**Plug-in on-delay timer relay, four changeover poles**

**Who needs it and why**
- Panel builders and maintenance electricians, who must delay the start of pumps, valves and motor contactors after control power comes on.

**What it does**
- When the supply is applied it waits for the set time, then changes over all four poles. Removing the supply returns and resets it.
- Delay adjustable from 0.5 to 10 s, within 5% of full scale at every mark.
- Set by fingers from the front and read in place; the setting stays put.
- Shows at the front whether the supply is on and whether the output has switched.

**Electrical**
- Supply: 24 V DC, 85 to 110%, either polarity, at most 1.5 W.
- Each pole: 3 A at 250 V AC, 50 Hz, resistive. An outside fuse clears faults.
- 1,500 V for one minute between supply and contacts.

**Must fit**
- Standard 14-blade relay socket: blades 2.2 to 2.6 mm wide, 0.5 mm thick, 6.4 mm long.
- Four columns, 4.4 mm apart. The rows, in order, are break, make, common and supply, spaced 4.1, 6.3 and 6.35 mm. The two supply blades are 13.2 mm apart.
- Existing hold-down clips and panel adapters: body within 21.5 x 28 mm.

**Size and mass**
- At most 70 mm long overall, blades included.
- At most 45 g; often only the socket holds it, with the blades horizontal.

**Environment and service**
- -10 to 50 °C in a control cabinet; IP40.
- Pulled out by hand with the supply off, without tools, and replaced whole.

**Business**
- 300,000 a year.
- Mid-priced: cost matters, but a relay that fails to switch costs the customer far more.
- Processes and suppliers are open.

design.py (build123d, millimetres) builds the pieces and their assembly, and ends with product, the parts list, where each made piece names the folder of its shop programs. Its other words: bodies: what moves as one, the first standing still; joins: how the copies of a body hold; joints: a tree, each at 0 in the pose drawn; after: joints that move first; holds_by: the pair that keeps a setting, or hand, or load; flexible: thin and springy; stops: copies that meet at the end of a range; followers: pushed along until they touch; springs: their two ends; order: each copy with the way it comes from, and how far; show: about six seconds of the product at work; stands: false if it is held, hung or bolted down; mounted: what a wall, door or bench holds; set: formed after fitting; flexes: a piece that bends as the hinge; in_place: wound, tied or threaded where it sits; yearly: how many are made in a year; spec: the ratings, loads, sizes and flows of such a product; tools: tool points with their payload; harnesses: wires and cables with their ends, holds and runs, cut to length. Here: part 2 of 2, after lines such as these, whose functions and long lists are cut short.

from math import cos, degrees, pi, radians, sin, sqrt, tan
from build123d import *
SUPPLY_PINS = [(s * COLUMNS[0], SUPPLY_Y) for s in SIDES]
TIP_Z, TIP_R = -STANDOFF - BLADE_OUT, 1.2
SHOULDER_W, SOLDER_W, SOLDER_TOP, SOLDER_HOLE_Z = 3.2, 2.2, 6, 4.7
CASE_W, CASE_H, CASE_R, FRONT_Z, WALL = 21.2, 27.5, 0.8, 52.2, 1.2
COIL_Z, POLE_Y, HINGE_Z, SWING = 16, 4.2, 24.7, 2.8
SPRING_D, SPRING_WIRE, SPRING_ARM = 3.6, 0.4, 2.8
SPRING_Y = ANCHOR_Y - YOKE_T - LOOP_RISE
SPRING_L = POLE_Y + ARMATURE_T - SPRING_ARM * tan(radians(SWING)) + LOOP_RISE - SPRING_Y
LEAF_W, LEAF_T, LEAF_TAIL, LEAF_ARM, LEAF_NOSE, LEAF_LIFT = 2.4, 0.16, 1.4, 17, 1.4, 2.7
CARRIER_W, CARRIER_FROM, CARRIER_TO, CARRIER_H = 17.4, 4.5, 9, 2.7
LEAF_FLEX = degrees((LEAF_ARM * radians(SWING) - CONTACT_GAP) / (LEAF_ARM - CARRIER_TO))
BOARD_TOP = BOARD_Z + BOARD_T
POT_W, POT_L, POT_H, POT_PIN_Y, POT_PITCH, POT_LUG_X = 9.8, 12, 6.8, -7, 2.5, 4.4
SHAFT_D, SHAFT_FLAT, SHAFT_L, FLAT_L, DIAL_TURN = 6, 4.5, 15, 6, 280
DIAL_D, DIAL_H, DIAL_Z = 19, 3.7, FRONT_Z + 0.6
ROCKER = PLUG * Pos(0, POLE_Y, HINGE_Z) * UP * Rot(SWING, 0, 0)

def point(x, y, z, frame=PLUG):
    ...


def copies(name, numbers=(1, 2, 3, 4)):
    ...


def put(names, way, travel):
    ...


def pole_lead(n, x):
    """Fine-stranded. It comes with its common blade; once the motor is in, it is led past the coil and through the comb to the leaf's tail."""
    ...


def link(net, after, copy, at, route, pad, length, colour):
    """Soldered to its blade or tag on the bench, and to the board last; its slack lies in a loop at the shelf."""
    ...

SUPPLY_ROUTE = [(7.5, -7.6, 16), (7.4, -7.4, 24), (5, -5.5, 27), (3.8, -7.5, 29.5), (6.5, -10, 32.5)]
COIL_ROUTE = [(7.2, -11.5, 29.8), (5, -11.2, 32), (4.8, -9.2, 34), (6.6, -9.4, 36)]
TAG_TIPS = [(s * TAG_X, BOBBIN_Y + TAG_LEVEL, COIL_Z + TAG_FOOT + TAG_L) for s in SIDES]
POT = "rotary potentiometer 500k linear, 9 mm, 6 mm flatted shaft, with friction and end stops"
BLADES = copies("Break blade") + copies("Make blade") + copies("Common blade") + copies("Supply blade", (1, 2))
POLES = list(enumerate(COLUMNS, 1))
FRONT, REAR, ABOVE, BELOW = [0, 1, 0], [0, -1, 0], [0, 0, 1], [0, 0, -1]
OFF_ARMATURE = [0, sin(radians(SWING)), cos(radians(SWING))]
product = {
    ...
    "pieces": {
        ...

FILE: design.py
        "Armature": {"folder": "armature", "material": "steel DC01", "finish": "nickel"},
        "Contact carrier": {"folder": "carrier", "material": "PBT-GF30 V0", "finish": "black plastic", "set": True},
        "Contact leaf": {"folder": "leaf", "material": "phosphor bronze", "finish": "bronze", "flexible": True},
        "Return spring": {"folder": "return_spring", "material": "stainless steel 304", "finish": "stainless steel"},
        "Support": {"folder": "support", "material": "PA6 V0", "finish": "white plastic"},
        "Timer board": {"folder": "board", "material": "FR4", "finish": "green plastic"},
        "Scale plate": {"folder": "scale_plate", "material": "aluminium 1050-H14", "finish": "aluminium"},
        "Dial": {"folder": "dial", "material": "PC", "finish": "clear"},
        "Screw": {"bought": "ISO7045 M2x5", "finish": "nickel"},
        "Lock washer": {"bought": "spring lock washer DIN 127 M2", "material": "spring steel", "finish": "nickel", "grams": 0.04},
        "Coil tape": {"bought": "polyester insulating tape 11 x 0.05, self-adhesive", "material": "polyester film", "finish": "yellow plastic", "grams": 0.06, "flexible": True},
        "LED spacer": {"bought": "nylon LED spacer 4 x 7, two holes", "material": "PA6", "finish": "black plastic", "grams": 0.09},
        "Potentiometer": {"bought": POT, "finish": "dark grey plastic", "grams": 1.5},
        "Potentiometer shaft": {"bought": POT, "finish": "black plastic", "grams": 0.4},
        "Output LED": {"bought": "red LED 3 mm 2 V 2 mA, long leads", "finish": "red plastic", "grams": 0.15},
        "Power LED": {"bought": "green LED 3 mm 2 V 2 mA, long leads", "finish": "green plastic", "grams": 0.15},
    },
    "bodies": {
        "frame": ["Base-1"],
        "armature": ["Armature-1", "Contact carrier-1", *copies("Contact leaf")],
        **{f"contact {n}": [f"Moving contact-{n}"] for n, _ in POLES},
        "dial": ["Dial-1", "Potentiometer shaft-1"],
    },
    "joins": [
        *[[blade, "Base-1", "stake"] for blade in BLADES],
        *[[f"Fixed contact-{n}", f"Break blade-{n}", "stake"] for n, _ in POLES],
        *[[f"Fixed contact-{n + 4}", f"Make blade-{n}", "stake"] for n, _ in POLES],
        *[[f"Moving contact-{n}", f"Contact leaf-{n}", "stake"] for n, _ in POLES],
        *[["Contact carrier-1", f"Contact leaf-{n}", "overmould"] for n, _ in POLES],
        ["Contact carrier-1", "Armature-1", "stake"],
        ["Core-1", "Yoke-1", "stake"],  # its head traps the bobbin
        ["Winding-1", "Bobbin-1", "linked"],  # wound tight on it
        ["Coil tape-1", "Winding-1", "glue"],
        *[[name, "Bobbin-1", "press"] for name in copies("Coil tag", (1, 2))],  # by a fine knurl 0.05 proud, drawn plain
        *[[name, "Winding-1", "solder"] for name in copies("Coil tag", (1, 2))],
        ["Support-1", "Base-1", "press"],
        ["Timer board-1", "Support-1", "snap"],
        *[[name, "Timer board-1", "solder"] for name in ("Potentiometer-1", "Output LED-1", "Power LED-1")],
        ["Case-1", "Base-1", "snap"],
        ["Scale plate-1", "Case-1", "glue"],
        ["Dial-1", "Potentiometer shaft-1", "press"],
    ],
    "joints": [
        {"name": "pull-in", "type": "hinge", "on": "frame", "moves": "armature", "at": point(0, POLE_Y, HINGE_Z), "axis": [1, 0, 0], "range": [0, SWING]},
        {"name": "delay", "type": "hinge", "on": "frame", "moves": "dial", "at": point(0, 0, BOARD_TOP + POT_H / 2), "axis": REAR,
         "range": [-DIAL_TURN / 2, DIAL_TURN / 2], "holds_by": ["Potentiometer shaft-1", "Potentiometer-1"]},
        # Of the 0.83 travel at the contacts, 0.21 relaxes the leaves, 0.35 crosses the gap and 0.27 bends them the other way.
        *[{"name": f"leaf {n}", "type": "hinge", "on": "armature", "moves": f"contact {n}", "at": point(x, CARRIER_TO, LEAF_LIFT, ROCKER),
           "axis": [-1, 0, 0], "range": [0, LEAF_FLEX], "flexes": f"Contact leaf-{n}", "after": {"pull-in": SWING}} for n, x in POLES],
    ],
    "stops": [
        # At rest the spring balances the four bent leaves: the break contacts are a springy stop
        *[{"joint": "pull-in", "at": 0, "between": [f"Moving contact-{n}", f"Fixed contact-{n}"]} for n, _ in POLES],
        {"joint": "pull-in", "at": SWING, "between": ["Armature-1", "Core-1"]},  # on their nickel plate; 18 N mm of spring and leaves free it from 2 of remanence
    ],
    "followers": [{"joint": f"leaf {n}", "between": [f"Moving contact-{n}", f"Fixed contact-{n + 4}"], "toward": -1} for n, _ in POLES],
    "springs": [{"copy": "Return spring-1", "from": ["frame", point(0, SPRING_Y, HINGE_Z + SPRING_ARM)],
                 "to": ["armature", point(0, SPRING_Y + SPRING_L, HINGE_Z + SPRING_ARM)]}],
    "harnesses": [
        *[pole_lead(n, x) for n, x in POLES],
        link("A2", "Supply blade-1", "Supply blade-1", (*SUPPLY_PINS[0], SOLDER_TOP), SUPPLY_ROUTE, "J1", 38, "black"),
        link("A1", "Supply blade-2", "Supply blade-2", (*SUPPLY_PINS[1], SOLDER_TOP), SUPPLY_ROUTE, "J2", 38, "red"),
        link("+24V", "Winding-1", "Coil tag-1", TAG_TIPS[0], COIL_ROUTE, "J3", 14.5, "yellow"),
        link("COIL", "Winding-1", "Coil tag-2", TAG_TIPS[1], COIL_ROUTE, "J4", 14.5, "blue"),
    ],
    "order": [
        {"put": ["Base-1"]},
        *[step for n, _ in POLES for step in (
            {"group": f"make {n}", "steps": [{"put": [f"Make blade-{n}"]}, put([f"Fixed contact-{n + 4}"], ABOVE, 3)]},
            put([f"@make {n}"], FRONT, 20),
            {"group": f"break {n}", "steps": [{"put": [f"Break blade-{n}"]}, put([f"Fixed contact-{n}"], BELOW, 3)]},
            put([f"@break {n}"], FRONT, 20))],
        put(copies("Common blade") + copies("Supply blade", (1, 2)), FRONT, 20),  # each with its lead already soldered on
        {"group": "motor", "steps": [
            {"put": ["Bobbin-1"]},
            put(copies("Coil tag", (1, 2)), FRONT, 6),
            {"put": ["Winding-1"], "in_place": "wound"},  # its ends and the coil's links are soldered to the tags in one go
            {"put": ["Coil tape-1"], "in_place": "wound"},
            put(["Yoke-1"], BELOW, 22),
            put(["Core-1"], ABOVE, 20),
            {"group": "rocker", "steps": [
                {"put": copies("Contact leaf")},
                put(["Contact carrier-1"], OFF_ARMATURE, 5),  # moulded round the leaves
                put(copies("Moving contact"), OFF_ARMATURE, 3),
                put(["Armature-1"], [-v for v in OFF_ARMATURE], 4)]},
            put(["@rocker"], ABOVE, 6),
            put(["Return spring-1"], FRONT, 6)]},  # stretched, and slipped over the tongues' heads
        put(["@motor"], FRONT, 15),  # onto the dowels; a jig holds the armature half shut
        put(["Lock washer-1"], REAR, 12),
        put(["Screw-1"], REAR, 15),
        # With the pole leads on, gap and overtravel are set by bending the fixed blades, and pull-in by bending the anchor.
        put(["Support-1"], FRONT, 32),
        {"group": "timer", "steps": [
            {"put": ["Timer board-1"]},
            put(["Potentiometer-1", "Potentiometer shaft-1"], FRONT, 6),
            put(copies("LED spacer", (1, 2)), FRONT, 6),
            put(["Output LED-1", "Power LED-1"], FRONT, 12)]},
        put(["@timer"], FRONT, 10),  # the links have the slack to be soldered in before it snaps down
        put(["Case-1"], FRONT, 56),
        put(["Scale plate-1"], FRONT, 6),
        put(["Dial-1"], FRONT, 8),  # until its bore bottoms on the shaft
    ],
    "show": [
        {"move": {"delay": 120}, "seconds": 1},
        {"move": {"delay": -110}, "seconds": 1.5},
        {"light": True, "seconds": 1.5},
        {"move": {"pull-in": SWING}, "seconds": 0.3},
        {"light": True, "seconds": 1},
        {"light": False, "move": {"pull-in": 0}, "seconds": 0.5},
    ],
    "stands": False,
    "mounted": BLADES,  # the socket grips them
    "spec": {
        "mates": [["Base-1", "relay 14 blade"]],
        "swap": {"pull": FRONT, "grip": "Case-1", "live": False, "tools": False},
        "size": [CASE_W, DIAL_Z + DIAL_H - TIP_Z, CASE_H],
        "volts": 24, "watts": 1.1,  # DC, 85 to 110%; the most that it takes at 110%
        "contact_volts": 250, "amps": 3, "hz": 50, "ka": 1,  # the fault current holds only behind an outside fuse
        "watts_lost": 1.5, "ip": 40, "grams": 35,
    },
}
